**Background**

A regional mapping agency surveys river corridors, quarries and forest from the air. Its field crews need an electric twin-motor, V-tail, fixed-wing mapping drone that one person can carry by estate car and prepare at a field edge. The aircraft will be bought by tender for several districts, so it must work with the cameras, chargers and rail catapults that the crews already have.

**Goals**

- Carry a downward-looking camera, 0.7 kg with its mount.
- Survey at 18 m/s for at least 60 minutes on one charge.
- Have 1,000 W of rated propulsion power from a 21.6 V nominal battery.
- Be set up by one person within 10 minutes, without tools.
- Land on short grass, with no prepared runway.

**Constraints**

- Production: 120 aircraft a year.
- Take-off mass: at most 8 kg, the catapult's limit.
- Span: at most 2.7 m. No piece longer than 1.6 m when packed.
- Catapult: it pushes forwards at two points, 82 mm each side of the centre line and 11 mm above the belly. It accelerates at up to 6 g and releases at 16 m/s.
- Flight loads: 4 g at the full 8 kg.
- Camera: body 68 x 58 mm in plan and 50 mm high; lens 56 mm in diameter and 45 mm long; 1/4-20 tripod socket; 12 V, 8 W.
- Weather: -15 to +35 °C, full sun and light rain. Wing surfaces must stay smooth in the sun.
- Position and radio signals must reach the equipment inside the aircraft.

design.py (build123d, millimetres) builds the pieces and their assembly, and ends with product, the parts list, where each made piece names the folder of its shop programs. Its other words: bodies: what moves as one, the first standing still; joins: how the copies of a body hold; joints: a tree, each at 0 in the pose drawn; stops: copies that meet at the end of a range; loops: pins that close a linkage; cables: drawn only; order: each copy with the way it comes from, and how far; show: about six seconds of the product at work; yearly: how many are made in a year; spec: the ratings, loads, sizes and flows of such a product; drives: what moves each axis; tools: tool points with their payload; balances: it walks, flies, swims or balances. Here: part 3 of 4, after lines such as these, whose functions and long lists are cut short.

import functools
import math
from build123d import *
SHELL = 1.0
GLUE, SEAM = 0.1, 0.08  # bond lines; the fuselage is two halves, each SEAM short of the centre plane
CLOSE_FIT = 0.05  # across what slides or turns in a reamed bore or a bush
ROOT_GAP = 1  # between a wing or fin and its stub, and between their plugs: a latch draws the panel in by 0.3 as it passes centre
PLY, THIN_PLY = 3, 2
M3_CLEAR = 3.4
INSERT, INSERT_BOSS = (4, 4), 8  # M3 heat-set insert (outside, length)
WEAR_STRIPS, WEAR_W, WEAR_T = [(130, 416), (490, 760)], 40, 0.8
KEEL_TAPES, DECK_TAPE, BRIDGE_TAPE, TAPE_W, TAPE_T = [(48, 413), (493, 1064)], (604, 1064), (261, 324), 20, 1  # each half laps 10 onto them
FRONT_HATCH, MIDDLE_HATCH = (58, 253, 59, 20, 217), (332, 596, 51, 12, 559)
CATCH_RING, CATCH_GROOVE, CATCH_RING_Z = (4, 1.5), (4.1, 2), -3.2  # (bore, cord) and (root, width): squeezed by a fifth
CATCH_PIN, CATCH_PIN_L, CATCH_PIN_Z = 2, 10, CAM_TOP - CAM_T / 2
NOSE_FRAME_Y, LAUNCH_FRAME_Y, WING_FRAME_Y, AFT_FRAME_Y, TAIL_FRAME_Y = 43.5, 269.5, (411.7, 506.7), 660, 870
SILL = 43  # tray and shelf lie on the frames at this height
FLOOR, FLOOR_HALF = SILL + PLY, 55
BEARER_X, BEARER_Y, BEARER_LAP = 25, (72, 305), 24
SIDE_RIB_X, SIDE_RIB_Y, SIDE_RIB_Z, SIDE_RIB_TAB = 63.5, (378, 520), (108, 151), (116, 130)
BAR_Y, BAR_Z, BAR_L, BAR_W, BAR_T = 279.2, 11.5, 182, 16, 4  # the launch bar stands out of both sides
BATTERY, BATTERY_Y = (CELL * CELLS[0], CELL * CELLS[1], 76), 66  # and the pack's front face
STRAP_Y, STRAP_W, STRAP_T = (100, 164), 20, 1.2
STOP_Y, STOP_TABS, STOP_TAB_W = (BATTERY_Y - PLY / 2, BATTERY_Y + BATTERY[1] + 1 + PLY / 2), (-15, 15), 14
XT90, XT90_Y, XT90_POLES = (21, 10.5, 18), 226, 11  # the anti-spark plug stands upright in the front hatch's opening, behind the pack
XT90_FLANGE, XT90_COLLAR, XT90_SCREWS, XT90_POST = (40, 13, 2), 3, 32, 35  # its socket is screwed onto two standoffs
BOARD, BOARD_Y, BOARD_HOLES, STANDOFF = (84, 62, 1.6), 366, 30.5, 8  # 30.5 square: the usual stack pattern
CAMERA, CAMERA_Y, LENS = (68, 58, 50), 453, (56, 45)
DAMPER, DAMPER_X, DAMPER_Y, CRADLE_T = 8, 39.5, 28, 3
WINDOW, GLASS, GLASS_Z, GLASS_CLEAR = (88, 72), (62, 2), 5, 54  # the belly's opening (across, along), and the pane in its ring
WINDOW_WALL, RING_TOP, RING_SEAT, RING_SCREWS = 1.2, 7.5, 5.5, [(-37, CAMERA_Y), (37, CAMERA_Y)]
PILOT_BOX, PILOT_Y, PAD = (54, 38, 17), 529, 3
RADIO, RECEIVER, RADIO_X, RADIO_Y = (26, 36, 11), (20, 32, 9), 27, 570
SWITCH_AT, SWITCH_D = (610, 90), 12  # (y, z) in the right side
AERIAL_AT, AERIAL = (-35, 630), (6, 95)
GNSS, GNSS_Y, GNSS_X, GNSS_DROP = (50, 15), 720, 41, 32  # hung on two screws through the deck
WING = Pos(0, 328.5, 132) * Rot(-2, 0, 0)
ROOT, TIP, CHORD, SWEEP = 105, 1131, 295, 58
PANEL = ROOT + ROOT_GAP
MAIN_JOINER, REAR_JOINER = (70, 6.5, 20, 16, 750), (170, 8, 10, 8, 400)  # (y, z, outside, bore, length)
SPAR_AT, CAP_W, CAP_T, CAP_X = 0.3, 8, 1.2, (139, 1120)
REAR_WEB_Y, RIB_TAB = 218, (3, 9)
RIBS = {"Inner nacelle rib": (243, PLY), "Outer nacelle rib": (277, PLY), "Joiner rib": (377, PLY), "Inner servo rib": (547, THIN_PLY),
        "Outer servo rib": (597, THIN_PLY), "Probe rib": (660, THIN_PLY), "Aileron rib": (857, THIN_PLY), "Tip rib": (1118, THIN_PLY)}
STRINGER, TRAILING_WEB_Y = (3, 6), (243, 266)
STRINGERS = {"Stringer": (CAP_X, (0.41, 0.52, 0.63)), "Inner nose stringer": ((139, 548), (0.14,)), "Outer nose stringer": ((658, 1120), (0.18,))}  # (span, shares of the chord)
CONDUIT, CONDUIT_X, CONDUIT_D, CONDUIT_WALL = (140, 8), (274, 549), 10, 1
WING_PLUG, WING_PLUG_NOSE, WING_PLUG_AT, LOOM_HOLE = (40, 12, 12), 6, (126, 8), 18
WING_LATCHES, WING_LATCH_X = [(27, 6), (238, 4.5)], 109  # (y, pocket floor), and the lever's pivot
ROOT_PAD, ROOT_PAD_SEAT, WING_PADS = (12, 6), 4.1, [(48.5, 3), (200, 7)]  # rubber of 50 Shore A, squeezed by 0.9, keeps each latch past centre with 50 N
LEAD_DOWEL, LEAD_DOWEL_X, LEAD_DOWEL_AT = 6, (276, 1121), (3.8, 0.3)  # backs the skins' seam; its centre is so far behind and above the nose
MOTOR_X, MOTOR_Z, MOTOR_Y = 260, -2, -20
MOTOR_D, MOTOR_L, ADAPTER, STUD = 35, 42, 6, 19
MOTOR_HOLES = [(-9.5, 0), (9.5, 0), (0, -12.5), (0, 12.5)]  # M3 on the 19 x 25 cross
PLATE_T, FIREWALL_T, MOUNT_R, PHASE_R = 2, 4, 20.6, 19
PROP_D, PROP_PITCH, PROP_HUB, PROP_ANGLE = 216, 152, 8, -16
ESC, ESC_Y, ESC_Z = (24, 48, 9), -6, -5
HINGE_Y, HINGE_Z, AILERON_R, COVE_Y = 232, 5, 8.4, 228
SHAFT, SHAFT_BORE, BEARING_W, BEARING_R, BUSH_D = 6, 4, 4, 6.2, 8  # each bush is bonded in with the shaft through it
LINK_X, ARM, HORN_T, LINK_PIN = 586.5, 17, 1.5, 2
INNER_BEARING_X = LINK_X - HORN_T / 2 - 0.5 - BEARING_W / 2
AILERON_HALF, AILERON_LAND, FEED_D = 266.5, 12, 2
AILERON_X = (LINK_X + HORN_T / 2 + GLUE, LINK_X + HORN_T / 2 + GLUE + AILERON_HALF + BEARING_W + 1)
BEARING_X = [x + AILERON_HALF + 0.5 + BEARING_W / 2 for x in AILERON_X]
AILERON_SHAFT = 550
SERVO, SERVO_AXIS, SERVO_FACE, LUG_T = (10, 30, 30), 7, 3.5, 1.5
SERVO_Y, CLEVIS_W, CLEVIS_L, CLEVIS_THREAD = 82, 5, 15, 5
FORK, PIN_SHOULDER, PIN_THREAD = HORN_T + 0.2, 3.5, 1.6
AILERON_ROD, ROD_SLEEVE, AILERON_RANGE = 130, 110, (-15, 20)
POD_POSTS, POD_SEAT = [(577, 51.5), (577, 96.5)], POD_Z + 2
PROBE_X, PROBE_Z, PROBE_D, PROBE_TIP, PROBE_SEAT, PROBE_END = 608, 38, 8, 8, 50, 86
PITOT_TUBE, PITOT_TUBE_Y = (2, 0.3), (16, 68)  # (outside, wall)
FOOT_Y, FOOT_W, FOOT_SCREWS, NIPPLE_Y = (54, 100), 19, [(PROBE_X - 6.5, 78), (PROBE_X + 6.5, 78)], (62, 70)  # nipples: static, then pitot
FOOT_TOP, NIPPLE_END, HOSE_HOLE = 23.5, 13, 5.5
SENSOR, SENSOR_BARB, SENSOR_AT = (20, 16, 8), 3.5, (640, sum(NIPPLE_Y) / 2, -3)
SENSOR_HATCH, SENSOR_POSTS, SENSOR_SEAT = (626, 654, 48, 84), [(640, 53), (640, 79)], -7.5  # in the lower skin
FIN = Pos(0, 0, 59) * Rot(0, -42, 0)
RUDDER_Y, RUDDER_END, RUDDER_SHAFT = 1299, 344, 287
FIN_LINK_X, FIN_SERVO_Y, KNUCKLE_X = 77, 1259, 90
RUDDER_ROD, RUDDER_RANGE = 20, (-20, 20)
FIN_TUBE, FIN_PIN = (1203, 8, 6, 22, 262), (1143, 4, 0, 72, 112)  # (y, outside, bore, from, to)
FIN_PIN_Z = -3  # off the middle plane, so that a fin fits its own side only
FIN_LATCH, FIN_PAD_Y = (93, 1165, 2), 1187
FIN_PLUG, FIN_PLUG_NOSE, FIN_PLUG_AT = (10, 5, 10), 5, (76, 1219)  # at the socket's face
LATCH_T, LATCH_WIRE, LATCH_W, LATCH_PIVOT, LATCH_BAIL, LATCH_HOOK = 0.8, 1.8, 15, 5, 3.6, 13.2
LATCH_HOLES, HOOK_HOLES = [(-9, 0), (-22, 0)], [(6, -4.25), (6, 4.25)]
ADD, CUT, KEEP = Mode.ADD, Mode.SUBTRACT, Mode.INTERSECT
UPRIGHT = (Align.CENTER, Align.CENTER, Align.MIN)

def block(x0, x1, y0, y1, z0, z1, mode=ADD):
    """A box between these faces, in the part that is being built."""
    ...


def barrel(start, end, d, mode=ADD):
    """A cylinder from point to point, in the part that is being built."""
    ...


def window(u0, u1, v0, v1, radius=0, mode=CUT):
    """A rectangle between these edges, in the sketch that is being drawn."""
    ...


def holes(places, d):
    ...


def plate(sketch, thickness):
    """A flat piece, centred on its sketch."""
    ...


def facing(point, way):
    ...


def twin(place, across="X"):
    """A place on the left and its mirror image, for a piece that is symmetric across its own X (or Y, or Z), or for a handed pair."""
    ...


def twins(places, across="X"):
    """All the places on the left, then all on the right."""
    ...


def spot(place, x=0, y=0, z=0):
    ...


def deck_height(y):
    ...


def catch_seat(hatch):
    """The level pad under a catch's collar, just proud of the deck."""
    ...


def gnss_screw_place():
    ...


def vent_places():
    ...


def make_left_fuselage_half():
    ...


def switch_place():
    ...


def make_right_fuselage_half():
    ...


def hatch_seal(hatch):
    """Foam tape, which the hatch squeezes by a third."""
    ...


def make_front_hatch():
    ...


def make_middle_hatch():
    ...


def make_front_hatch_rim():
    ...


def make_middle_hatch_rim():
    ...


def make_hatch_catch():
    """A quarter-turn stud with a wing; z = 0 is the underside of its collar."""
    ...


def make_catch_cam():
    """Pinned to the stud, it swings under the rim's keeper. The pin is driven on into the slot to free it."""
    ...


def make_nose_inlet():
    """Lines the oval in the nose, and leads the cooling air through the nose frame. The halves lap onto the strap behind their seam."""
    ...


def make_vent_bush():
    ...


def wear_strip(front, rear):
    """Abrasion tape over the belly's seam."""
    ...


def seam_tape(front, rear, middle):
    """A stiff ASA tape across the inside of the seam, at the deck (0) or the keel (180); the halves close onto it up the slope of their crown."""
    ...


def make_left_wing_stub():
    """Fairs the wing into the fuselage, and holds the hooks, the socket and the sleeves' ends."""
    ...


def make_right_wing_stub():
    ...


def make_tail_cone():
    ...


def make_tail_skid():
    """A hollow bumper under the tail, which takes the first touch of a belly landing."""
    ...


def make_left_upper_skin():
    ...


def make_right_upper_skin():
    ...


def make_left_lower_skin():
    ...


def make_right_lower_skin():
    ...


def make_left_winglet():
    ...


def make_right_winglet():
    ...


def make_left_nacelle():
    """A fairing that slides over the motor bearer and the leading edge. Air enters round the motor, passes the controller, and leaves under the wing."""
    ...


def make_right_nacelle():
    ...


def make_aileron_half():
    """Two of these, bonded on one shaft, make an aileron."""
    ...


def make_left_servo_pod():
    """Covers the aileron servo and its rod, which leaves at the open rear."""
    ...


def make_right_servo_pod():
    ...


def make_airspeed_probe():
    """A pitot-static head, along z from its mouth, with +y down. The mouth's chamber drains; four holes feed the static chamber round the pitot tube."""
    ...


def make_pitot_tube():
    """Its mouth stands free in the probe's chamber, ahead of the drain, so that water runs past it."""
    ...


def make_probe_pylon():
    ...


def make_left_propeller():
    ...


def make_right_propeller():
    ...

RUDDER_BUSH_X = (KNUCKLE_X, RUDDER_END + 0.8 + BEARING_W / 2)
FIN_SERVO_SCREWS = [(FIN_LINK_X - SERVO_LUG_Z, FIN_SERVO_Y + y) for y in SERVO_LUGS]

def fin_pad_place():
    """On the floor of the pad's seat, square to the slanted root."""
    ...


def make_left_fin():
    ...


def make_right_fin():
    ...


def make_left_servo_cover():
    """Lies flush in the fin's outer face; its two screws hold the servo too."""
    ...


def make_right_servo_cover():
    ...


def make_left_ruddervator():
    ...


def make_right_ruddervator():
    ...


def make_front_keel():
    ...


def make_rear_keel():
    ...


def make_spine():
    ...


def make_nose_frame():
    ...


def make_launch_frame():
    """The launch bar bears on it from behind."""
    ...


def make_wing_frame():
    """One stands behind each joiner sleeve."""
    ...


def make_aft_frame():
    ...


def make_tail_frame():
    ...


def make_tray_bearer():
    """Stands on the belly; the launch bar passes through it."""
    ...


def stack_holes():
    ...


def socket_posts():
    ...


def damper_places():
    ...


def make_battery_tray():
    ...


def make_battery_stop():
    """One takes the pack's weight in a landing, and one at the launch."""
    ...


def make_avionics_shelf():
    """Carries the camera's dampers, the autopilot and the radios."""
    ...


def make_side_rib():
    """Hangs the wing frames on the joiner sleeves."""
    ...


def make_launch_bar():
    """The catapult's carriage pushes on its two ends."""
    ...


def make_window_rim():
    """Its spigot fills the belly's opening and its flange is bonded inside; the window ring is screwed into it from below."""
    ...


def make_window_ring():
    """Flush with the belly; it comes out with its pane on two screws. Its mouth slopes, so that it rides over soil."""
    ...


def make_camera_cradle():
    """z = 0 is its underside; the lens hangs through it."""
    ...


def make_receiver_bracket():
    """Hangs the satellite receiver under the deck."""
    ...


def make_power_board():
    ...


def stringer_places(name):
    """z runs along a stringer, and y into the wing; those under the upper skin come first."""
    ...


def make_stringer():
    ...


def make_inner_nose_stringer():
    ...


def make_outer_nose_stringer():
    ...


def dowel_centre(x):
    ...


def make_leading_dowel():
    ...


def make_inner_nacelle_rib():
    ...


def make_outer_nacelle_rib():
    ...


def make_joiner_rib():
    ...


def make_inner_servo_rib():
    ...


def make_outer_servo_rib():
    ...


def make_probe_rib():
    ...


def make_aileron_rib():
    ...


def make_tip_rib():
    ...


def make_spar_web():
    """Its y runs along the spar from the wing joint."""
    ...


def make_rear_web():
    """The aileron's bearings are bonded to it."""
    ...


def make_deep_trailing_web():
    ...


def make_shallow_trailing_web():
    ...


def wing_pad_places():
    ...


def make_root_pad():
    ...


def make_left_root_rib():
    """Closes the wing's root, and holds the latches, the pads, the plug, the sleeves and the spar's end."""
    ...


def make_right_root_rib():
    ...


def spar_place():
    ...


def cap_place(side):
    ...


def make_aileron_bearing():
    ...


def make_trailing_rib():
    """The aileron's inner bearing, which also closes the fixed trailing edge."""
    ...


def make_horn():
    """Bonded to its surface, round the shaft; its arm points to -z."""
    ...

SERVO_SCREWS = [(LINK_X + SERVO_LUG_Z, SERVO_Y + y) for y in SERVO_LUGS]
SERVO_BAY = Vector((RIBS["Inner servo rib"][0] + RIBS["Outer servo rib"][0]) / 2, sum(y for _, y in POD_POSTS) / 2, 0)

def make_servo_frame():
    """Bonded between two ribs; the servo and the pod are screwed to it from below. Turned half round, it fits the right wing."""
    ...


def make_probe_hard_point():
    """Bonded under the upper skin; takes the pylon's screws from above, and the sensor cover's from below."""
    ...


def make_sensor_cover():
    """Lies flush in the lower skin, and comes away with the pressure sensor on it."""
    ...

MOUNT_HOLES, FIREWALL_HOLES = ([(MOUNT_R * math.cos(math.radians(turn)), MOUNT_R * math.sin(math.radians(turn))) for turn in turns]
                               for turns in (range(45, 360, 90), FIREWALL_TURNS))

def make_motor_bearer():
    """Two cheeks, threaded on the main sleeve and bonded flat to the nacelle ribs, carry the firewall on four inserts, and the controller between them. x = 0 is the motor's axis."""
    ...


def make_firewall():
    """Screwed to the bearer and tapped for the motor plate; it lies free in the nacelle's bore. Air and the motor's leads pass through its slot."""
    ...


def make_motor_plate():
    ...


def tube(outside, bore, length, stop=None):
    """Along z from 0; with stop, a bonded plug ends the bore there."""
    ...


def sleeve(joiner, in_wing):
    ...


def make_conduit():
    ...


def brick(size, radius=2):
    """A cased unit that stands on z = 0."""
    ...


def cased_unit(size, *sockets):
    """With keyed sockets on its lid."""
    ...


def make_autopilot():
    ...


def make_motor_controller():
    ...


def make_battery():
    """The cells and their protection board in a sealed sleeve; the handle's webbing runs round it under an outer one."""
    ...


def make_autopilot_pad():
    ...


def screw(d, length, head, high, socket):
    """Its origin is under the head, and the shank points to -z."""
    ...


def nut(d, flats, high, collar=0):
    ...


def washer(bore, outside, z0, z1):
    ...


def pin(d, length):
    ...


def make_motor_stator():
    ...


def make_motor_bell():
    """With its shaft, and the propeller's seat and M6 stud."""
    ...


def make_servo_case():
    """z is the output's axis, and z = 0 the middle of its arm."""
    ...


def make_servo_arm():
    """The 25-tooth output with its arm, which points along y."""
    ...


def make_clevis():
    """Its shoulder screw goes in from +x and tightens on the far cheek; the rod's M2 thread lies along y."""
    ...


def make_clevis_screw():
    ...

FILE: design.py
def make_latch_base():
    """The lever's rivet lies along y, and the bail reaches toward +x."""
    with BuildPart() as base:
        block(-25.5, 2.7, -3.75, 3.75, 0, LATCH_T)
        with BuildSketch(Plane.XZ):
            with Locations((0, LATCH_PIVOT)):
                Circle(2.7)
            window(-2.7, 2.7, 0, LATCH_PIVOT, mode=ADD)
        extrude(amount=3.75, both=True)
        block(-3, 3, -3.75 + LATCH_T, 3.75 - LATCH_T, LATCH_T, 9, CUT)
        barrel((0, -5.2, LATCH_PIVOT), (0, 5.2, LATCH_PIVOT), 2)
        for x, y in LATCH_HOLES:
            barrel((x, y, -1), (x, y, 2), 2.5, CUT)
    return base.part


def make_latch_lever():
    """Shut: the bail's pivot lies below the line of pull, past centre."""
    with BuildPart() as lever:
        with BuildSketch(Plane.XZ):
            Polygon((0, 1.2), (-5, 1.6), (-16, 7), (-19, 8.6), (-19, 9.6), (-16, 8.8), (0, 8.8), align=None)
            with Locations((0, LATCH_PIVOT)):
                Circle(3.8)
            holes([(0, LATCH_PIVOT)], 2.1)
            holes([(-4, LATCH_BAIL)], LATCH_WIRE + 0.1)
        extrude(amount=4.7, both=True)
        block(-17, 5, -3.9, 3.9, 0, 8, CUT)
        barrel((*LATCH_HOLES[0], 0), (*LATCH_HOLES[0], 12), 5, CUT)  # a screw passes here
    return lever.part


def make_latch_bail():
    y, end = (LATCH_W - LATCH_WIRE) / 2, LATCH_HOOK + LATCH_WIRE / 2
    with BuildPart() as bail:
        with BuildLine(Plane.XY.offset(LATCH_BAIL)):
            FilletPolyline((-4, -3.9), (-4, -y), (end, -y), (end, y), (-4, y), (-4, 3.9), radius=1.3)
        with BuildSketch(Plane((-4, -3.9, LATCH_BAIL), z_dir=(0, -1, 0))):
            Circle(LATCH_WIRE / 2)
        sweep()
    return bail.part


def make_latch_hook():
    """The bail bears on it at x = 0."""
    with BuildPart() as hook:
        with BuildSketch():
            window(-LATCH_T, 9.3, -LATCH_W / 2, LATCH_W / 2, 1.2, ADD)
            holes(HOOK_HOLES, 2.5)
        extrude(amount=LATCH_T)
        with BuildSketch(Plane.XZ):
            Polygon((-LATCH_T, 0), (0, 0), (0, 5), (1.6, 6.4), (1.1, 7), (-LATCH_T, 5.3), align=None)
        extrude(amount=3.75, both=True)
    return hook.part


def plug(size, nose, tight=0):
    """Its face is z = 0. A nose stands out of it, or, if negative, the room for one is sunk into it."""
    wide, high, deep = size
    with BuildPart() as body:
        block(-wide / 2, wide / 2, -high / 2, high / 2, -deep, 0)
        with BuildSketch():
            RectangleRounded(wide - 2.4 + tight, high - 2.4 + tight, 1)
        extrude(amount=nose, mode=ADD if nose > 0 else CUT)
    return body.part


def make_battery_socket():
    """The panel form of the XT90: its flange lies just under its face."""
    with BuildPart() as socket:
        add(plug(XT90, -8))
        with BuildSketch(Plane.XY.offset(-XT90_COLLAR)):
            RectangleRounded(*XT90_FLANGE[:2], 4)
            Rectangle(XT90[0] - 1, XT90[1] - 1, mode=CUT)
            holes([(x, 0) for x, _ in socket_posts()], M3_CLEAR)
        extrude(amount=-XT90_FLANGE[2])
    return socket.part


def make_pressure_sensor():
    """With a barb for each hose."""
    with BuildPart() as sensor:
        add(brick(SENSOR, 1))
        for y in NIPPLE_Y:
            barrel((0, y - SENSOR_AT[1], SENSOR[2] / 2), (-SENSOR[0] / 2 - SENSOR_BARB, y - SENSOR_AT[1], SENSOR[2] / 2), 3)
    return sensor.part


def make_battery_strap():
    half, top = BATTERY[0] / 2, FLOOR + BATTERY[2]
    with BuildSketch(Plane.XZ) as band:
        window(-half - STRAP_T, half + STRAP_T, SILL - STRAP_T, top + STRAP_T, STRAP_T, ADD)
        window(-half, half, SILL, top)
    return plate(band.sketch, STRAP_W)


def make_damper():
    """A tapped hole on top, and a stud below z = 0."""
    with BuildPart() as damper:
        Cylinder(DAMPER / 2, DAMPER, align=UPRIGHT)
        barrel((0, 0, -6), (0, 0, 0), 3)
        barrel((0, 0, DAMPER - 4), (0, 0, DAMPER), 3, CUT)
    return damper.part


def make_camera():
    """z = 0 is the front of its body; the lens points down."""
    with BuildPart() as camera:
        add(brick(CAMERA, 4))
        barrel((0, 0, -LENS[1]), (0, 0, 0), LENS[0])
        barrel((0, 0, -LENS[1]), (0, 0, 3 - LENS[1]), LENS[0] - 10, CUT)
        barrel((0, CAMERA[1] / 2 - 6, CAMERA[2] / 2), (0, CAMERA[1] / 2, CAMERA[2] / 2), 6.35, CUT)  # 1/4-20 tripod socket
    return camera.part


def make_arming_switch():
    """Its head seats on z = 0; two solder tabs stand behind it."""
    with BuildPart() as switch:
        barrel((0, 0, 0), (0, 0, 1.5), SWITCH_D + 2)
        chamfer(switch.edges().sort_by(Axis.Z)[-1], 0.8)
        barrel((0, 0, -12), (0, 0, 0), SWITCH_D)
        barrel((0, 0, -18), (0, 0, 0), SWITCH_D - 2)
        with GridLocations(5, 0, 2, 1):
            Box(0.5, 2.2, 23, align=(Align.CENTER, Align.CENTER, Align.MAX))
        barrel((0, 0, -2.6), (0, 0, 2), 9.2, CUT)
    return switch.part


def make_spring_pin():
    with BuildPart() as rolled:
        add(pin(CATCH_PIN, CATCH_PIN_L))
        Cylinder(CATCH_PIN / 2 - 0.4, CATCH_PIN_L, align=UPRIGHT, mode=CUT)
        block(-0.09, 0.09, -CATCH_PIN, 0, 0, CATCH_PIN_L, CUT)
    return rolled.part


def make_catch_ring():
    with BuildPart() as o_ring:
        Torus(sum(CATCH_RING) / 2, CATCH_RING[1] / 2)
    return o_ring.part


def make_aerial():
    with BuildPart() as aerial:
        barrel((0, 0, -8), (0, 0, AERIAL[1]), AERIAL[0])
        barrel((0, 0, 0), (0, 0, 4), AERIAL[0] + 4)
    return aerial.part


def make_spar_cap():
    with BuildPart() as cap:
        block(-CAP_W / 2, CAP_W / 2, 0, CAP_X[1] - CAP_X[0], -CAP_T / 2, CAP_T / 2)
    return cap.part


# Places. Copies are numbered left side first; a linkage list runs aileron, then ruddervator

def along_x(x, y, z):
    return facing((x, y, z), (1, 0, 0))


def head_down(x, y, z):
    return facing((x, y, z), (0, 0, -1))


def mating(x, y, z, way):
    """A plug's face, with its long side fore and aft."""
    return Plane((x, y, z), x_dir=(0, 1, 0), z_dir=(way, 0, 0)).location


def linkage(frame, x, servo, hinge, way):
    """Places in a parallel linkage from a servo's axis (y, z) to a hinge (y, z); the servo's output faces way along x."""
    case = frame * Plane((x, *servo), x_dir=(0, 0, -way), z_dir=(way, 0, 0)).location
    rod = frame * Pos(x, servo[0], servo[1] - ARM) * Rot(math.degrees(math.atan2(hinge[1] - servo[1], hinge[0] - servo[0])), 0, 0)
    return {"case": case, "arm": case * Rot(0, 0, -90 * way), "horn": frame * Pos(x, *hinge), "rod": rod * Pos(0, CLEVIS_L - CLEVIS_THREAD, 0) * Rot(90, 0, 0),
            "clevises": [rod * Rot(0, 90 + 90 * way, 0), rod * Pos(0, math.dist(servo, hinge), 0) * Rot(180, 90 + 90 * way, 0)]}


HATCHES = (FRONT_HATCH, MIDDLE_HATCH)
CATCHES = [Pos(0, hatch[4], catch_seat(hatch)) for hatch in HATCHES]
MOTOR = WING * Pos(MOTOR_X, MOTOR_Y, MOTOR_Z) * Rot(90, 0, 0)
PROP = MOTOR * Pos(0, 0, MOTOR_L + ADAPTER) * Rot(0, 0, PROP_ANGLE)
LINKAGES = [linkage(WING, LINK_X, (SERVO_Y, 0), (HINGE_Y, HINGE_Z), 1), linkage(FIN, FIN_LINK_X, (FIN_SERVO_Y, 0), (RUDDER_Y, 0), -1)]
CLEVISES = twins([place for link in LINKAGES for place in link["clevises"]], "Z")
ROOT_PADS = twins([*(WING * place for place in wing_pad_places()), FIN * fin_pad_place()])
LATCHES = twins([*(WING * Pos(WING_LATCH_X, y, floor) * Rot(0, 0, 180) for y, floor in WING_LATCHES), FIN * Pos(*FIN_LATCH) * Rot(0, 0, 180)], "Y")
XT90_FACE = Pos(0, XT90_Y, FLOOR + XT90_POST + XT90_FLANGE[2] + XT90_COLLAR)
PROBE = WING * Pos(PROBE_X, PROBE_TIP, PROBE_Z) * Rot(-90, 0, 0)
BUSHES = twins([*(WING * along_x(x, HINGE_Y, HINGE_Z) for x in (INNER_BEARING_X, *BEARING_X)), *(FIN * along_x(x, RUDDER_Y, 0) for x in RUDDER_BUSH_X)])
FIREWALL_SEATS = twins([MOTOR * Pos(x, y, -PLATE_T - FIREWALL_T) for x, y in FIREWALL_HOLES])
BOARD_Z, CRADLE_Z, GNSS_Z = FLOOR + STANDOFF, FLOOR + DAMPER, deck_height(GNSS_Y) - GNSS_DROP
RUDDER_SHAFT_X = RUDDER_END + 7.5 - RUDDER_SHAFT

if __name__ == "__main__":
    button, long_cap = screw(3, 6, 5.7, 1.65, 2), screw(3, 6, 5.5, 3, 2.5)
    tapping, long_tapping = screw(2.2, 6.5, 4.2, 1.83, 0), screw(2.2, 9.5, 4.2, 1.83, 0)
    catch, vent, wing_frame, bearer, side_rib = make_hatch_catch(), make_vent_bush(), make_wing_frame(), make_tray_bearer(), make_side_rib()
    spar_web, rear_web, cap, conduit, servo_frame = make_spar_web(), make_rear_web(), make_spar_cap(), make_conduit(), make_servo_frame()
    aileron, bearing, trailing_rib, horn = make_aileron_half(), make_aileron_bearing(), make_trailing_rib(), make_horn()
    firewall, motor_plate, stator, bell = make_firewall(), make_motor_plate(), make_motor_stator(), make_motor_bell()
    cam, battery_stop, root_pad, leading_dowel = make_catch_cam(), make_battery_stop(), make_root_pad(), make_leading_dowel()
    clevis_screw, motor_bearer, probe_rib = make_clevis_screw(), make_motor_bearer(), make_probe_rib()
    long_button, insert = screw(3, 8, 5.7, 1.65, 2), washer(3, INSERT[0], -INSERT[1], 0)
    bush = tube(BUSH_D, SHAFT + CLOSE_FIT, BEARING_W)
    box_stringer, inner_stringer, outer_stringer = make_stringer(), make_inner_nose_stringer(), make_outer_nose_stringer()
    deep_web, shallow_web = make_deep_trailing_web(), make_shallow_trailing_web()
    stringers = {name: twins([WING * place for place in stringer_places(name)]) for name in STRINGERS}
    dowel_start, dowel_end = (dowel_centre(x) for x in LEAD_DOWEL_X)
    servo_case, servo_arm, clevis, damper, strap = make_servo_case(), make_servo_arm(), make_clevis(), make_damper(), make_battery_strap()
    latch_base, lever, bail, hook = make_latch_base(), make_latch_lever(), make_latch_bail(), make_latch_hook()
    nacelle_rib, outer_rib, joiner_rib = make_inner_nacelle_rib(), make_outer_nacelle_rib(), make_joiner_rib()
    servo_rib, outer_servo_rib, aileron_rib, tip_rib = make_inner_servo_rib(), make_outer_servo_rib(), make_aileron_rib(), make_tip_rib()
    rib_places = {name: twin(WING * Pos(x, 0, 0)) for name, (x, _) in RIBS.items()}
    assembly = Compound(children=[
        make_left_fuselage_half(),  # Left fuselage half-1
        make_right_fuselage_half(),  # Right fuselage half-1
        make_tail_cone(),  # Tail cone-1
        make_tail_skid(),  # Tail skid-1
        make_nose_inlet(),  # Nose inlet-1
        *[p * vent for p in twins(vent_places())],  # Vent bush
        wear_strip(*WEAR_STRIPS[0]),  # Front wear strip-1
        wear_strip(*WEAR_STRIPS[1]),  # Rear wear strip-1
        seam_tape(*KEEL_TAPES[0], 180),  # Front keel tape-1
        seam_tape(*KEEL_TAPES[1], 180),  # Rear keel tape-1
        seam_tape(*DECK_TAPE, 0),  # Deck tape-1
        seam_tape(*BRIDGE_TAPE, 0),  # Bridge tape-1
        make_front_keel(),  # Front keel-1
        make_rear_keel(),  # Rear keel-1
        make_spine(),  # Spine-1
        make_front_hatch(),  # Front hatch-1
        make_front_hatch_rim(),  # Front hatch rim-1
        hatch_seal(FRONT_HATCH),  # Front hatch seal-1
        make_middle_hatch(),  # Middle hatch-1
        make_middle_hatch_rim(),  # Middle hatch rim-1
        hatch_seal(MIDDLE_HATCH),  # Middle hatch seal-1
        *[p * catch for p in CATCHES],  # Hatch catch
        *[p * Pos(0, 0, CATCH_PIN_Z) * cam for p in CATCHES],  # Catch cam

        *[p * Pos(0, 0, CATCH_RING_Z) * make_catch_ring() for p in CATCHES],  # Catch ring
        *[p * facing((0, -CATCH_PIN_L / 2, CATCH_PIN_Z), (0, 1, 0)) * make_spring_pin() for p in CATCHES],  # Catch pin
        Pos(0, NOSE_FRAME_Y, 0) * make_nose_frame(),  # Nose frame-1
        Pos(0, LAUNCH_FRAME_Y, 0) * make_launch_frame(),  # Launch frame-1
        *[Pos(0, y, 0) * wing_frame for y in WING_FRAME_Y],  # Wing frame
        Pos(0, AFT_FRAME_Y, 0) * make_aft_frame(),  # Aft frame-1
        Pos(0, TAIL_FRAME_Y, 0) * make_tail_frame(),  # Tail frame-1
        *[p * bearer for p in twin(Pos(BEARER_X, 0, 0))],  # Tray bearer
        Pos(0, 0, SILL + PLY / 2) * make_battery_tray(),  # Battery tray-1
        *[Pos(0, y, 0) * battery_stop for y in STOP_Y],  # Battery stop
        Pos(0, 0, SILL + PLY / 2) * make_avionics_shelf(),  # Avionics shelf-1
        *[p * side_rib for p in twin(Pos(SIDE_RIB_X, 0, 0))],  # Side rib
        Pos(0, BAR_Y, BAR_Z) * make_launch_bar(),  # Launch bar-1
        WING * along_x(-ROOT, *MAIN_JOINER[:2]) * sleeve(MAIN_JOINER, False),  # Main centre sleeve-1
        WING * along_x(-ROOT, *REAR_JOINER[:2]) * sleeve(REAR_JOINER, False),  # Rear centre sleeve-1
        WING * along_x(-MAIN_JOINER[4] / 2, *MAIN_JOINER[:2]) * tube(*MAIN_JOINER[2:]),  # Main joiner-1
        WING * along_x(-REAR_JOINER[4] / 2, *REAR_JOINER[:2]) * tube(*REAR_JOINER[2:]),  # Rear joiner-1
        WING * make_left_wing_stub(),  # Left wing stub-1
        WING * make_right_wing_stub(),  # Right wing stub-1

        Pos(0, BATTERY_Y + BATTERY[1] / 2, FLOOR) * make_battery(),  # Battery-1
        *[Pos(0, y, 0) * strap for y in STRAP_Y],  # Battery strap
        XT90_FACE * make_battery_socket(),  # Battery socket-1
        XT90_FACE * Rot(180, 0, 0) * plug(XT90, 8, 0.06),  # Battery plug-1
        *[Pos(x, y, FLOOR) * nut(3, 5.5, XT90_POST) for x, y in socket_posts()],  # Socket post
        *[head_down(x, y, SILL) * long_button for x, y in socket_posts()],  # Post screw
        *[Pos(x, y, FLOOR + XT90_POST + XT90_FLANGE[2]) * long_button for x, y in socket_posts()],  # Socket screw
        Pos(0, BOARD_Y, BOARD_Z) * make_power_board(),  # Power board-1
        *[Pos(x, y, FLOOR) * nut(3, 5.5, STANDOFF) for x, y in stack_holes()],  # Standoff
        *[head_down(x, y, SILL) * button for x, y in stack_holes()],  # Standoff screw
        *[Pos(x, y, BOARD_Z + BOARD[2]) * button for x, y in stack_holes()],  # Board screw
        make_window_rim(),  # Window rim-1
        *[head_down(x, y, RING_TOP) * insert for x, y in RING_SCREWS],  # Window insert
        make_window_ring(),  # Window ring-1
        *[head_down(x, y, RING_SEAT) * button for x, y in RING_SCREWS],  # Window screw
        Pos(0, CAMERA_Y, GLASS_Z) * washer(0, GLASS[0], 0, GLASS[1]),  # Window-1
        *[Pos(x, y, FLOOR) * damper for x, y in damper_places()],  # Damper
        *[head_down(x, y, SILL) * nut(3, 5.5, 2.4) for x, y in damper_places()],  # Damper nut
        Pos(0, CAMERA_Y, CRADLE_Z) * make_camera_cradle(),  # Camera cradle-1
        *[Pos(x, y, CRADLE_Z + CRADLE_T) * button for x, y in damper_places()],  # Cradle screw
        Pos(0, CAMERA_Y, CRADLE_Z + CRADLE_T) * make_camera(),  # Camera-1
        facing((0, CAMERA_Y + CAMERA[1] / 2 + 3, CRADLE_Z + CRADLE_T + CAMERA[2] / 2), (0, 1, 0)) * screw(6.35, 8, 11.1, 3.4, 4),  # Tripod screw-1
        Pos(0, PILOT_Y, FLOOR + PAD / 2) * make_autopilot_pad(),  # Autopilot pad-1
        Pos(0, PILOT_Y, FLOOR + PAD) * make_autopilot(),  # Autopilot-1
        Pos(RADIO_X, RADIO_Y, FLOOR) * cased_unit(RADIO, (0, -6)),  # Telemetry radio-1
        Pos(-RADIO_X, RADIO_Y, FLOOR) * cased_unit(RECEIVER, (0, -6)),  # Control receiver-1
        Pos(*AERIAL_AT, FLOOR) * make_aerial(),  # Aerial-1
        head_down(*AERIAL_AT, SILL) * nut(AERIAL[0], 10, 3),  # Aerial nut-1
        switch_place() * make_arming_switch(),  # Arming switch-1
        switch_place() * washer(0, 9, -1, 1.8),  # Arming button-1
        switch_place() * head_down(0, 0, -SHELL - 0.05) * nut(SWITCH_D, 14, 3),  # Switch nut-1
        make_receiver_bracket(),  # Receiver bracket-1
        Pos(0, GNSS_Y, GNSS_Z) * washer(0, GNSS[0], 0, GNSS[1]),  # Satellite receiver-1
        *[p * Pos(0, 0, -SHELL - GLUE) * insert for p in twin(gnss_screw_place())],  # Bracket insert
        *[p * button for p in twin(gnss_screw_place())],  # Deck screw

        WING * make_left_upper_skin(),  # Left upper skin-1
        WING * make_right_upper_skin(),  # Right upper skin-1
        WING * make_left_lower_skin(),  # Left lower skin-1
        WING * make_right_lower_skin(),  # Right lower skin-1
        WING * make_left_root_rib(),  # Left root rib-1
        WING * make_right_root_rib(),  # Right root rib-1
        WING * make_left_winglet(),  # Left winglet-1
        WING * make_right_winglet(),  # Right winglet-1
        *[p * spar_web for p in twin(WING * spar_place())],  # Spar web
        *[p * cap for p in twins([WING * cap_place(side) for side in (1, -1)])],  # Spar cap
        *[p * leading_dowel for p in twin(WING * facing(dowel_start, dowel_end - dowel_start))],  # Leading dowel
        *[p * rear_web for p in twin(WING * Pos(0, REAR_WEB_Y, 0) * Rot(0, 0, -90))],  # Rear web
        *[p * deep_web for p in twin(WING * Pos(0, TRAILING_WEB_Y[0], 0) * Rot(0, 0, -90))],  # Deep trailing web
        *[p * shallow_web for p in twin(WING * Pos(0, TRAILING_WEB_Y[1], 0) * Rot(0, 0, -90))],  # Shallow trailing web
        *[p * box_stringer for p in stringers["Stringer"]],  # Stringer
        *[p * inner_stringer for p in stringers["Inner nose stringer"]],  # Inner nose stringer
        *[p * outer_stringer for p in stringers["Outer nose stringer"]],  # Outer nose stringer
        *[p * nacelle_rib for p in rib_places["Inner nacelle rib"]],  # Inner nacelle rib
        *[p * outer_rib for p in rib_places["Outer nacelle rib"]],  # Outer nacelle rib
        *[p * joiner_rib for p in rib_places["Joiner rib"]],  # Joiner rib
        *[p * servo_rib for p in rib_places["Inner servo rib"]],  # Inner servo rib
        *[p * outer_servo_rib for p in rib_places["Outer servo rib"]],  # Outer servo rib
        *[p * probe_rib for p in rib_places["Probe rib"]],  # Probe rib
        *[p * aileron_rib for p in rib_places["Aileron rib"]],  # Aileron rib
        *[p * tip_rib for p in rib_places["Tip rib"]],  # Tip rib
        *[p * sleeve(MAIN_JOINER, True) for p in twin(WING * along_x(PANEL, *MAIN_JOINER[:2]))],  # Main wing sleeve
        *[p * sleeve(REAR_JOINER, True) for p in twin(WING * along_x(PANEL, *REAR_JOINER[:2]))],  # Rear wing sleeve
        *[p * conduit for p in twin(WING * along_x(CONDUIT_X[0], *CONDUIT))],  # Conduit
        *[p * plug(WING_PLUG, -WING_PLUG_NOSE) for p in twin(WING * mating(ROOT, *WING_PLUG_AT, 1))],  # Wing socket
        *[p * plug(WING_PLUG, WING_PLUG_NOSE) for p in twin(WING * mating(PANEL, *WING_PLUG_AT, -1))],  # Wing plug
        *[p * servo_frame for p in twin(WING * Pos(SERVO_BAY), "Y")],  # Servo frame
        *[p * tapping for p in twins([WING * head_down(x, y, -LUG_T / 2) for x, y in SERVO_SCREWS])],  # Servo screw
        WING * make_left_servo_pod(),  # Left servo pod-1
        WING * make_right_servo_pod(),  # Right servo pod-1
        *[p * tapping for p in twins([WING * head_down(x, y, POD_SEAT) for x, y in POD_POSTS])],  # Pod screw
        *[p * aileron for p in twins([WING * Pos(x + AILERON_HALF / 2, HINGE_Y, HINGE_Z) for x in AILERON_X])],  # Aileron half
        *[p * tube(SHAFT, SHAFT_BORE, AILERON_SHAFT) for p in twin(WING * along_x(TIP - 0.5 - AILERON_SHAFT, HINGE_Y, HINGE_Z))],  # Aileron shaft
        *[p * bearing for p in twins([WING * Pos(x, HINGE_Y, HINGE_Z) for x in BEARING_X])],  # Aileron bearing
        *[p * trailing_rib for p in twin(WING * Pos(INNER_BEARING_X, HINGE_Y, HINGE_Z))],  # Trailing rib
        WING * make_probe_hard_point(),  # Probe hard point-1
        WING * make_probe_pylon(),  # Probe pylon-1
        PROBE * make_airspeed_probe(),  # Airspeed probe-1
        PROBE * Pos(0, 0, PITOT_TUBE_Y[0] - PROBE_TIP) * make_pitot_tube(),  # Pitot tube-1
        *[WING * Pos(x, y, FOOT_TOP) * tapping for x, y in FOOT_SCREWS],  # Pylon screw
        WING * Pos(SENSOR_AT) * Pos(0, 0, -SENSOR[2] / 2) * make_pressure_sensor(),  # Pressure sensor-1
        WING * make_sensor_cover(),  # Sensor cover-1
        *[WING * head_down(x, y, SENSOR_SEAT) * tapping for x, y in SENSOR_POSTS],  # Sensor screw

        WING * make_left_nacelle(),  # Left nacelle-1
        WING * make_right_nacelle(),  # Right nacelle-1
        *[p * make_motor_controller() for p in twin(WING * Pos(MOTOR_X, ESC_Y + ESC[1] / 2, ESC_Z))],  # Motor controller
        *[p * motor_bearer for p in twin(WING * Pos(MOTOR_X, 0, 0))],  # Motor bearer
        *[p * insert for p in FIREWALL_SEATS],  # Bearer insert
        *[p * firewall for p in twin(MOTOR * Pos(0, 0, -PLATE_T - FIREWALL_T / 2))],  # Firewall
        *[p * Pos(0, 0, FIREWALL_T) * long_button for p in FIREWALL_SEATS],  # Firewall screw
        *[p * motor_plate for p in twin(MOTOR * Pos(0, 0, -PLATE_T / 2))],  # Motor plate
        *[p * long_cap for p in twins([MOTOR * Pos(x, y, 0) for x, y in MOUNT_HOLES])],  # Mount screw
        *[p * long_cap for p in twins([MOTOR * head_down(x, y, -PLATE_T) for x, y in MOTOR_HOLES])],  # Motor screw
        *[p * stator for p in twin(MOTOR)],  # Motor stator
        *[p * bell for p in twin(MOTOR)],  # Motor bell
        PROP * make_left_propeller(),  # Left propeller-1
        twin(PROP)[1] * make_right_propeller(),  # Right propeller-1
        *[p * Pos(0, 0, PROP_HUB) * washer(6.4, 12, 0, 1.6) for p in twin(PROP)],  # Propeller washer
        *[p * Pos(0, 0, PROP_HUB + 1.6) * nut(6, 10, 5.2, 1.8) for p in twin(PROP)],  # Propeller nut

        FIN * make_left_fin(),  # Left fin-1
        twin(FIN)[1] * make_right_fin(),  # Right fin-1
        FIN * make_left_ruddervator(),  # Left ruddervator-1
        twin(FIN)[1] * make_right_ruddervator(),  # Right ruddervator-1
        FIN * make_left_servo_cover(),  # Left servo cover-1
        twin(FIN)[1] * make_right_servo_cover(),  # Right servo cover-1
        *[p * long_tapping for p in twins([FIN * head_down(x, y, -3) for x, y in FIN_SERVO_SCREWS])],  # Cover screw
        *[p * tube(SHAFT, SHAFT_BORE, RUDDER_SHAFT) for p in twin(FIN * along_x(RUDDER_SHAFT_X, RUDDER_Y, 0))],  # Ruddervator shaft
        *[p * tube(*FIN_TUBE[1:3], FIN_TUBE[4] - FIN_TUBE[3]) for p in twin(FIN * along_x(FIN_TUBE[3], FIN_TUBE[0], 0))],  # Fin tube
        *[p * tube(*FIN_PIN[1:3], FIN_PIN[4] - FIN_PIN[3]) for p in twin(FIN * along_x(FIN_PIN[3], FIN_PIN[0], FIN_PIN_Z))],  # Fin pin
        *[p * plug(FIN_PLUG, -FIN_PLUG_NOSE) for p in twin(FIN * mating(*FIN_PLUG_AT, 0, 1))],  # Fin socket
        *[p * plug(FIN_PLUG, FIN_PLUG_NOSE) for p in twin(FIN * Pos(ROOT_GAP, 0, 0) * mating(*FIN_PLUG_AT, 0, -1))],  # Fin plug

        *[p * Pos(0, 0, -BEARING_W / 2) * bush for p in BUSHES],  # Hinge bush
        *[p * servo_case for p in twins([link["case"] for link in LINKAGES])],  # Servo
        *[p * servo_arm for p in twins([link["arm"] for link in LINKAGES])],  # Servo arm
        *[p * horn for p in twins([link["horn"] for link in LINKAGES])],  # Horn
        *[p * washer(0, 2, -AILERON_ROD, 0) for p in twin(LINKAGES[0]["rod"])],  # Aileron rod
        *[p * Pos(0, 0, -(AILERON_ROD + ROD_SLEEVE) / 2) * washer(2.05, 3, 0, ROD_SLEEVE) for p in twin(LINKAGES[0]["rod"])],  # Rod sleeve
        *[p * washer(0, 2, -RUDDER_ROD, 0) for p in twin(LINKAGES[1]["rod"])],  # Ruddervator rod
        *[p * clevis for p in CLEVISES],  # Clevis
        *[p * facing((0, CLEVIS_L, 0), (0, 1, 0)) * nut(2, 4, 1.6) for p in CLEVISES],  # Lock nut
        *[p * along_x(PIN_SHOULDER - FORK / 2, 0, 0) * clevis_screw for p in CLEVISES],  # Clevis screw
        *[p * Pos(0, 0, ROOT_PAD[1] / 2) * root_pad for p in ROOT_PADS],  # Root pad
        *[p * latch_base for p in LATCHES],  # Latch base
        *[p * lever for p in LATCHES],  # Latch lever
        *[p * bail for p in LATCHES],  # Latch bail
        *[p * Pos(x, y, LATCH_T) * tapping for p in LATCHES for x, y in LATCH_HOLES],  # Latch screw
        *[p * Pos(LATCH_HOOK, 0, 0) * hook for p in LATCHES],  # Latch hook
        *[p * Pos(LATCH_HOOK + x, y, LATCH_T) * tapping for p in LATCHES for x, y in HOOK_HOLES],  # Hook screw
    ])


# The product

SIDES = [("Left", 1, 1), ("Right", 2, -1)]  # name, number of its copies, sign of x
UP, DOWN, FORE, AFT, PORT = [0, 0, 1], [0, 0, -1], [0, -1, 0], [0, 1, 0], [1, 0, 0]


def listed(vector, sign=1):
    x, y, z = vector
    return [round(v, 4) for v in (sign * x, y, z)]


def aim(frame, way, sign=1):
    """A direction of a frame on the left, for that side or the other."""
    return listed(spot(frame, *way) - frame.position, sign)


def copies(name, count, side=1):
    """The side's share of a piece that has count copies on each."""
    return [f"{name}-{count * (side - 1) + k}" for k in range(1, count + 1)]


def made(material, finish, *names):
    return {name: {"folder": name.lower().replace(" ", "_"), "material": material, "finish": finish} for name in names}


def handed(*names):
    return [f"{side} {name}" for name in names for side, *_ in SIDES]


def bought(name, finish, grams, **more):
    return {"bought": name, "finish": finish, "grams": grams, **more}


def thread(d, pitch, start, end, male=False):
    return {"male": male, "d": d, "pitch": pitch, "from": list(start), "to": list(end)}


def glued(piece, *others):
    return [[piece, other, "glue"] for other in others]


def put(names, way=None, travel=None, **more):
    return {"put": [names] if isinstance(names, str) else list(names), **({"from": way, "travel": travel} if way else {}), **more}


def group(name, *steps_aside):
    return {"group": name, "steps": list(steps_aside)}


def inserted(names, places, travel=10):
    """One step for each, along its own axis."""
    return [put(name, aim(place, UP), travel) for name, place in zip(names, places)]


MOTOR_NAME = "brushless outrunner motor 35 x 42, 700 rpm/V, 22 V 500 W, 700 W for 60 s"
SERVO_NAME = "digital wing servo 30 x 30 x 10, metal gears, 6 V 0.55 N m"
SWITCH_NAME = "panel push button 12 mm, momentary, flush, 2 A"
LATCH_NAME = "stainless toggle latch 40 x 15"
CARBON, GLASS_TUBE, BLACK = "black plastic", "#c8d0a0 plastic", "black plastic"

# Every machine screw and plain nut is set with medium thread locker
pieces = {
    **made("ASA", "white paint", *handed("fuselage half", "upper skin", "lower skin")),
    **made("ASA", "white plastic", "Front keel", "Rear keel", "Spine"),
    **made("PA12", "white paint", *handed("wing stub", "winglet", "nacelle", "servo pod", "fin", "ruddervator", "servo cover"),
           "Front hatch", "Middle hatch", "Tail cone", "Tail skid", "Aileron half", "Probe pylon", "Sensor cover", "Window ring"),
    **made("PA12", "white plastic", *handed("root rib"), "Front hatch rim", "Middle hatch rim", "Aileron bearing",
           "Trailing rib", "Servo frame", "Probe hard point", "Window rim", "Camera cradle", "Receiver bracket", "Motor bearer"),
    **made("PA12", "black paint", "Nose inlet"),
    **made("PA12", "dark grey paint", "Vent bush"),
    **made("plywood", "plywood", "Nose frame", "Launch frame", "Wing frame", "Aft frame", "Tail frame", "Tray bearer", "Battery tray", "Battery stop",
           "Avionics shelf", "Side rib", "Spar web", "Rear web", "Deep trailing web", "Shallow trailing web", *RIBS),
    **made("aluminium 6061-T6", "aluminium", "Launch bar", "Firewall", "Motor plate", "Hatch catch", "Catch cam"),
    **made("aluminium 6061-T6", "white paint", "Airspeed probe"),
    **made("phenolic laminate", "dark brown plastic", "Horn"),
    **made("PVC", "grey plastic", "Conduit"),
    **made("brass C260", "brass", "Pitot tube"),
    **made("spruce", "spruce", "Leading dowel", *STRINGERS),
    **made("foam", "dark grey plastic", "Autopilot pad"),
    **made("rubber EPDM", "black rubber", "Root pad"),
    **made("FR4", "green plastic", "Power board"),

    "Main joiner": bought("carbon fibre tube 20 x 16 x 750", CARBON, 131),
    "Rear joiner": bought("carbon fibre tube 10 x 8 x 400", CARBON, 18),
    "Main centre sleeve": bought("glass fibre wing-tube sleeve 22 x 20", GLASS_TUBE, 24),
    "Rear centre sleeve": bought("glass fibre wing-tube sleeve 12 x 10", GLASS_TUBE, 12),
    "Main wing sleeve": bought("glass fibre wing-tube sleeve 22 x 20 with end stop", GLASS_TUBE, 32),
    "Rear wing sleeve": bought("glass fibre wing-tube sleeve 12 x 10 with end stop", GLASS_TUBE, 9),
    "Spar cap": bought("pultruded carbon fibre strip 8 x 1.2", CARBON, 15),
    "Aileron shaft": bought("ground carbon fibre tube 6 x 4 x 550", CARBON, 13),
    "Ruddervator shaft": bought("ground carbon fibre tube 6 x 4 x 287", CARBON, 7),
    "Hinge bush": bought("dry-running polymer bush 6 x 8 x 4", "dark grey plastic", 0.13, material="PA6-GF30"),
    "Rod sleeve": bought("carbon fibre tube 3 x 2 x 110", CARBON, 0.7),
    "Fin tube": bought("ground carbon fibre tube 8 x 6 x 240", CARBON, 8),
    "Fin pin": bought("ground carbon fibre rod 4 x 40", CARBON, 1),
    "Front wear strip": bought("self-adhesive polyurethane abrasion tape 40 x 0.8, 286 long", "white plastic", 10, material="TPU", flexible=True),
    "Rear wear strip": bought("self-adhesive polyurethane abrasion tape 40 x 0.8, 270 long", "white plastic", 10, material="TPU", flexible=True),
    **{name: bought(f"extruded ASA strip 20 x 1, {rear - front} long", "white plastic", round((rear - front) * 0.0214, 1), material="ASA", flexible=True)
       for name, (front, rear) in zip(("Front keel tape", "Rear keel tape", "Deck tape", "Bridge tape"), (*KEEL_TAPES, DECK_TAPE, BRIDGE_TAPE))},
    "Front hatch seal": bought("self-adhesive extra-soft polyurethane foam tape 5 x 3, 3 kPa at 35 %", "dark grey plastic", 1, material="foam"),
    "Middle hatch seal": bought("self-adhesive extra-soft polyurethane foam tape 5 x 3, 3 kPa at 35 %, long", "dark grey plastic", 1, material="foam"),
    "Window": bought("coated glass window 62 x 2", "clear", 15, material="glass"),

    "Motor stator": bought(MOTOR_NAME, "black paint", 78, threads=[thread(3, 0.5, (x, y, 0), (x, y, 5)) for x, y in MOTOR_HOLES]),
    "Motor bell": bought(MOTOR_NAME, "aluminium", 62, threads=[thread(6, 1, (0, 0, MOTOR_L + ADAPTER + STUD), (0, 0, MOTOR_L + ADAPTER), True)]),
    "Left propeller": bought("glass-filled nylon propeller 8.5 x 6, anticlockwise", "grey plastic", 14),
    "Right propeller": bought("glass-filled nylon propeller 8.5 x 6, clockwise", "grey plastic", 14),
    "Motor controller": bought("brushless motor controller 25 V 40 A with brake", BLACK, 34),
    "Servo": bought(SERVO_NAME, BLACK, 21),
    "Servo arm": bought(SERVO_NAME, BLACK, 2),
    "Clevis": bought("steel clevis M2 for a 2 mm shoulder screw", "blackened steel", 1.1,
                     threads=[thread(2, 0.4, (0, CLEVIS_L, 0), (0, 7.5, 0)), thread(PIN_THREAD, 0.35, (-FORK / 2, 0, 0), (-CLEVIS_W / 2, 0, 0))]),
    "Clevis screw": bought("stainless shoulder screw 2 x 3.5, M1.6", "stainless steel", 0.2,
                           threads=[thread(PIN_THREAD, 0.35, (0, 0, -PIN_SHOULDER), (0, 0, -PIN_SHOULDER - (CLEVIS_W - FORK) / 2), True)]),
    "Battery": bought("lithium-ion battery pack 6S4P 21700, 21.6 V 18 Ah 80 A, sealed to IPX4, with fuse, protection board, thermistor and webbing handle", "blue plastic", 1830),
    "Battery strap": bought("hook-and-loop battery strap 20 wide", BLACK, 6, material="fabric", flexible=True),
    "Battery socket": bought("XT90E panel socket 90 A", "yellow plastic", 10),
    "Battery plug": bought("XT90-S anti-spark plug 90 A", "yellow plastic", 9),
    "Wing socket": bought("blind-mate wing socket, 2 x 40 A and 10 signal poles", BLACK, 9),
    "Wing plug": bought("blind-mate wing plug, 2 x 40 A and 10 signal poles", BLACK, 9),
    "Fin socket": bought("blind-mate servo socket, 3 poles 3 A", BLACK, 1),
    "Fin plug": bought("blind-mate servo plug, 3 poles 3 A", BLACK, 1),
    "Autopilot": bought("autopilot with gyros, accelerometers and barometer, 5 V 3 W", BLACK, 36),
    "Telemetry radio": bought("telemetry radio 900 MHz, 5 V 1 W", BLACK, 14),
    "Control receiver": bought("control receiver 2.4 GHz with built-in aerial, 5 V 0.5 W", BLACK, 7),
    "Aerial": bought("panel dipole aerial 900 MHz", BLACK, 7, threads=[thread(AERIAL[0], 0.75, (0, 0, 0), (0, 0, -8), True)]),
    "Arming switch": bought(SWITCH_NAME, "stainless steel", 5, threads=[thread(SWITCH_D, 0.75, (0, 0, 0), (0, 0, -12), True)]),
    "Arming button": bought(SWITCH_NAME, "stainless steel", 0.8),
    "Switch nut": bought("panel nut M12 x 0.75", "nickel", 1.1, threads=[thread(SWITCH_D, 0.75, (0, 0, 0), (0, 0, 3))]),
    "Satellite receiver": bought("GNSS receiver with patch aerial and compass, 5 V 0.7 W", BLACK, 32),
    "Pressure sensor": bought("digital differential pressure sensor 1 psi, 5 V", BLACK, 4),
    "Camera": bought("mapping camera 24 MP with 25 mm lens, 12 V 8 W", BLACK, 450,
                     threads=[thread(6.35, 1.27, (0, CAMERA[1] / 2, CAMERA[2] / 2), (0, CAMERA[1] / 2 - 6, CAMERA[2] / 2))]),
    "Tripod screw": bought("button head screw 1/4-20 x 5/16", "steel", 3, threads=[thread(6.35, 1.27, (0, 0, 0), (0, 0, -8), True)]),
    "Damper": bought("rubber buffer 8 x 8, M3 stud and M3 hole", "black rubber", 1.5,
                     threads=[thread(3, 0.5, (0, 0, 0), (0, 0, -6), True), thread(3, 0.5, (0, 0, DAMPER), (0, 0, DAMPER - 4))]),
    "Standoff": bought("aluminium hexagon standoff M3 x 8", "aluminium", 0.4, threads=[thread(3, 0.5, (0, 0, 0), (0, 0, STANDOFF))]),
    "Socket post": bought("aluminium hexagon standoff M3 x 35", "aluminium", 1.8, threads=[thread(3, 0.5, (0, 0, 0), (0, 0, XT90_POST))]),
    "Latch base": bought(LATCH_NAME, "stainless steel", 1.8),
    "Latch lever": bought(LATCH_NAME, "stainless steel", 3),
    "Latch bail": bought(LATCH_NAME, "stainless steel", 1.2),
    "Latch hook": bought("stainless catch plate 15 wide for a toggle latch", "stainless steel", 1.2),
    "Aileron rod": {"bought": f"ROD M2x{AILERON_ROD}"},
    "Ruddervator rod": {"bought": f"ROD M2x{RUDDER_ROD}"},
    "Catch pin": bought("slotted spring pin ISO 8752 2 x 10, heavy duty, 2.82 kN", "blackened steel", 0.15, material="spring steel", flexible=True),
    "Catch ring": {"bought": "ORING 4x1.5"},
    "Aerial nut": {"bought": "ISO4035 M6x0.75"},
    **{name: {"bought": "INSERT M3x4"} for name in ("Bracket insert", "Bearer insert", "Window insert")},
    "Lock nut": {"bought": "ISO4032 M2"},
    "Damper nut": {"bought": "ISO4032 M3"},
    "Propeller washer": {"bought": "ISO7089 M6"},
    "Propeller nut": {"bought": "ISO7040 M6"},
    "Deck screw": {"bought": "ISO7380 M3x6", "finish": "blackened steel"},
    "Cover screw": {"bought": "TAPPING 2.2x9.5"},
    **{name: {"bought": "ISO7380 M3x6"} for name in ("Standoff screw", "Board screw", "Cradle screw", "Window screw")},
    **{name: {"bought": "ISO7380 M3x8"} for name in ("Firewall screw", "Post screw", "Socket screw")},
    **{name: {"bought": "ISO4762 M3x6"} for name in ("Mount screw", "Motor screw")},
    **{name: {"bought": "TAPPING 2.2x6.5"} for name in ("Servo screw", "Pod screw", "Pylon screw", "Sensor screw", "Latch screw", "Hook screw")},
}

HALVES = ["Left fuselage half-1", "Right fuselage half-1"]
FRAMES = ["Nose frame-1", "Launch frame-1", "Wing frame-1", "Wing frame-2", "Aft frame-1", "Tail frame-1"]
TAPES = ["Front keel tape-1", "Rear keel tape-1", "Deck tape-1", "Bridge tape-1"]
CENTRE_SLEEVES = ["Main centre sleeve-1", "Rear centre sleeve-1"]

# Hatches, wings, fins and the toggle latches that hold them are listed shut, as part of the airframe; by hand they open and come off
bodies = {"airframe": HALVES}
joints, loops, stops, drives = [], [], [], []
# Avionics, controllers, pads, seals and wear strips are held by adhesive tape, and peel off; it is listed as glue
joins = [
    *glued(*HALVES),
    *glued("Battery tray-1", "Tray bearer-1", "Tray bearer-2", *copies("Battery stop", 2), *FRAMES[:3]),
    *glued("Launch frame-1", "Tray bearer-1", "Tray bearer-2"),
    *glued("Front keel-1", *FRAMES[1:3], TAPES[0]),
    *glued("Rear keel-1", *FRAMES[3:], "Tail cone-1", TAPES[1]),
    *glued("Spine-1", *FRAMES[4:], "Tail cone-1", TAPES[2]),
    *glued("Launch bar-1", "Tray bearer-1", "Tray bearer-2"),
    *glued("Avionics shelf-1", *FRAMES[2:5], "Autopilot pad-1", "Telemetry radio-1", "Control receiver-1"),
    *glued("Autopilot pad-1", "Autopilot-1"),
    *glued("Window ring-1", "Window-1"),
    *glued("Receiver bracket-1", "Satellite receiver-1"),
    *glued("Nose frame-1", "Nose inlet-1"),
    *glued("Tail cone-1", "Tail skid-1", "Fin socket-1", "Fin socket-2"),
    *glued("Probe hard point-1", "Left upper skin-1"),
    *glued("Sensor cover-1", "Pressure sensor-1"),
    *glued("Probe pylon-1", "Airspeed probe-1", "Pitot tube-1"),
    *glued("Airspeed probe-1", "Pitot tube-1"),
    *[[boss, name, "press"] for boss, inserts in (("Receiver bracket-1", copies("Bracket insert", 2)), ("Window rim-1", copies("Window insert", 2)),
                                                  *((f"Motor bearer-{n}", copies("Bearer insert", 4, n)) for n in (1, 2)))
      for name in inserts],  # knurled and melted in
    *[[name, held, "tie"] for name in copies("Battery strap", 2) for held in ("Battery-1", "Battery tray-1")],  # closed by hook and loop
    ["Battery plug-1", "Battery socket-1", "press"],  # its sprung contacts grip, and a hand pulls it
]

for side, n, sign in SIDES:
    hand, skins, ribs = side.lower(), [f"{side} upper skin-1", f"{side} lower skin-1"], [f"{name}-{n}" for name in RIBS]
    for name, ((x0, x1), shares) in STRINGERS.items():
        for k, stick in enumerate(copies(name, 2 * len(shares), n)):
            joins += glued(stick, skins[k // len(shares)], *(rib_name for rib_name, (x, _) in zip(ribs, RIBS.values()) if x0 < x < x1))
    seats = [f"Trailing rib-{n}", *copies("Aileron bearing", 2, n), *[f"{side} fin-1"] * 2]
    joins += [
        *[[seat, name, "glue"] for seat, name in zip(seats, copies("Hinge bush", 5, n))],
        *glued(f"{side} fuselage half-1", *FRAMES, f"Tray bearer-{n}", "Front hatch rim-1", "Middle hatch rim-1", "Window rim-1", "Tail cone-1",
               "Nose inlet-1", f"{side} wing stub-1", "Front wear strip-1", "Rear wear strip-1", *TAPES, *copies("Vent bush", 3, n)),
        *glued(f"Side rib-{n}", *FRAMES[2:4], *CENTRE_SLEEVES),
        *glued(f"{side} wing stub-1", *CENTRE_SLEEVES, f"Wing socket-{n}"),
        *glued(f"Spar web-{n}", *ribs, *copies("Spar cap", 2, n), f"{side} root rib-1"),
        *glued(f"Rear web-{n}", *ribs, f"Trailing rib-{n}", *copies("Aileron bearing", 2, n)),
        *glued(f"Main wing sleeve-{n}", f"{side} root rib-1", *ribs[:3]),
        *glued(f"Rear wing sleeve-{n}", f"{side} root rib-1", ribs[0]),
        *glued(f"Conduit-{n}", *ribs[1:4]),
        *glued(f"Leading dowel-{n}", *ribs[1:], *skins),
        *glued(*skins),
        *glued(f"Servo frame-{n}", *ribs[3:5]),
        *glued(f"{side} root rib-1", f"Wing plug-{n}", *copies("Root pad", 3, n)[:2]),
        *[join for skin, cap in zip(skins, copies("Spar cap", 2, n))
          for join in glued(skin, cap, *ribs, *(f"{web} web-{n}" for web in ("Rear", "Deep trailing", "Shallow trailing")),
                            f"{side} root rib-1", f"{side} winglet-1", f"{side} nacelle-1")],
        *glued(f"Motor bearer-{n}", *ribs[:2], f"Main wing sleeve-{n}", f"Motor controller-{n}"),
        *glued(f"{side} fin-1", f"Fin tube-{n}", f"Fin pin-{n}", f"Fin plug-{n}", f"Root pad-{3 * n}"),
        *glued(f"Aileron shaft-{n}", *copies("Aileron half", 2, n), f"Horn-{2 * n - 1}"),
        *glued(f"Ruddervator shaft-{n}", f"{side} ruddervator-1", f"Horn-{2 * n}"),
        *glued(f"Aileron rod-{n}", f"Rod sleeve-{n}"),
    ]
    bodies[f"{hand} propeller"] = [f"Motor bell-{n}", f"{side} propeller-1", f"Propeller washer-{n}", f"Propeller nut-{n}"]
    joints.append({"name": f"{hand} propeller", "type": "hinge", "on": "airframe", "moves": f"{hand} propeller", "at": listed(PROP.position, sign),
                   "axis": [sign * v for v in aim(MOTOR, UP)]})
    drives.append({"joint": f"{hand} propeller", "by": [f"Motor stator-{n}", f"Motor bell-{n}"], "rated": 0.29, "peak": 0.38, "speed": 90000})  # at 23 A and 30 A

    # A positive angle lifts a trailing edge. Each surface and its horn are bonded to their shaft, which turns in bushes: 0.5 deg of play with the two clevis pins
    # Each servo's drive is listed at the surface, which the parallel linkage turns through the same angle
    surfaces = [("aileron", WING, [*copies("Aileron half", 2, n), f"Aileron shaft-{n}"], [f"Rod sleeve-{n}"], AILERON_RANGE),
                ("ruddervator", FIN, [f"{side} ruddervator-1", f"Ruddervator shaft-{n}"], [], RUDDER_RANGE)]
    for k, link, (kind, frame, blades, stiffeners, travel) in zip((2 * n - 1, 2 * n), LINKAGES, surfaces):
        name, axis = f"{hand} {kind}", [sign * v for v in aim(frame, PORT, sign)]
        ends = [listed(place.position, sign) for place in link["clevises"]]
        bodies[name] = [*blades, f"Horn-{k}"]
        bodies[f"{name} servo arm"] = [f"Servo arm-{k}"]
        bodies[f"{name} rod"] = [f"{kind.title()} rod-{n}", *stiffeners, *copies("Clevis", 2, k), *copies("Lock nut", 2, k), *copies("Clevis screw", 2, k)]
        joins += glued(f"Horn-{k}", blades[0])
        joints += [
            {"name": name, "type": "hinge", "on": "airframe", "moves": name, "at": listed(link["horn"].position, sign), "axis": axis, "range": list(travel)},
            {"name": f"{name} servo", "type": "hinge", "on": "airframe", "moves": f"{name} servo arm", "at": listed(link["arm"].position, sign), "axis": axis},
            {"name": f"{name} rod", "type": "hinge", "on": f"{name} servo arm", "moves": f"{name} rod", "at": ends[0], "axis": axis},
        ]
        loops.append({"between": [f"{name} rod", name], "at": ends[1], "axis": axis})
        drives.append({"joint": name, "by": [f"Servo-{k}", f"Servo arm-{k}"], "rated": 0.2, "peak": 0.55, "speed": 500})

bodies["arming button"] = ["Arming button-1"]
joints.append({"name": "arming button", "type": "slide", "on": "airframe", "moves": "arming button", "at": listed(switch_place().position),
               "axis": aim(switch_place(), DOWN), "range": [0, 1.5]})

for n, (name, place) in enumerate(zip(("Front", "Middle"), CATCHES), 1):
    catch_name = f"{name.lower()} catch"
    bodies[catch_name] = [f"Hatch catch-{n}", f"Catch cam-{n}", f"Catch pin-{n}"]
    joins += [*glued(f"{name} hatch rim-1", f"{name} hatch seal-1"), *[[f"{part}-{n}", f"Catch pin-{n}", "press"] for part in ("Hatch catch", "Catch cam")]]
    joints.append({"name": catch_name, "type": "hinge", "on": "airframe", "moves": catch_name, "at": listed(place.position), "axis": UP, "range": [0, 90],
                   "holds_by": [f"Catch ring-{n}", f"Hatch catch-{n}"]})
    stops += [{"joint": catch_name, "at": turn, "between": [f"Catch cam-{n}", f"{name} hatch-1"]} for turn in (0, 90)]


# Order of assembly

def linkage_steps(kind, k, n, sign, frame):
    """The clevises are screwed onto the rod and locked, and laid over arm and horn; then their pivot screws go in."""
    places = LINKAGES[(k - 1) % 2]["clevises"]
    ways = [aim(place, FORE, sign) for place in places]
    stiffener = [put(f"Rod sleeve-{n}", ways[0], AILERON_ROD)] * (kind == "Aileron")
    ends = [put(name, way, 10) for part in ("Lock nut", "Clevis") for name, way in zip(copies(part, 2, k), ways)]
    return [group(f"rod {k}", put(f"{kind} rod-{n}"), *stiffener, *ends),
            put(f"@rod {k}", aim(frame, DOWN, sign), 15), put(copies("Clevis screw", 2, k), aim(places[0], PORT, sign), 6)]
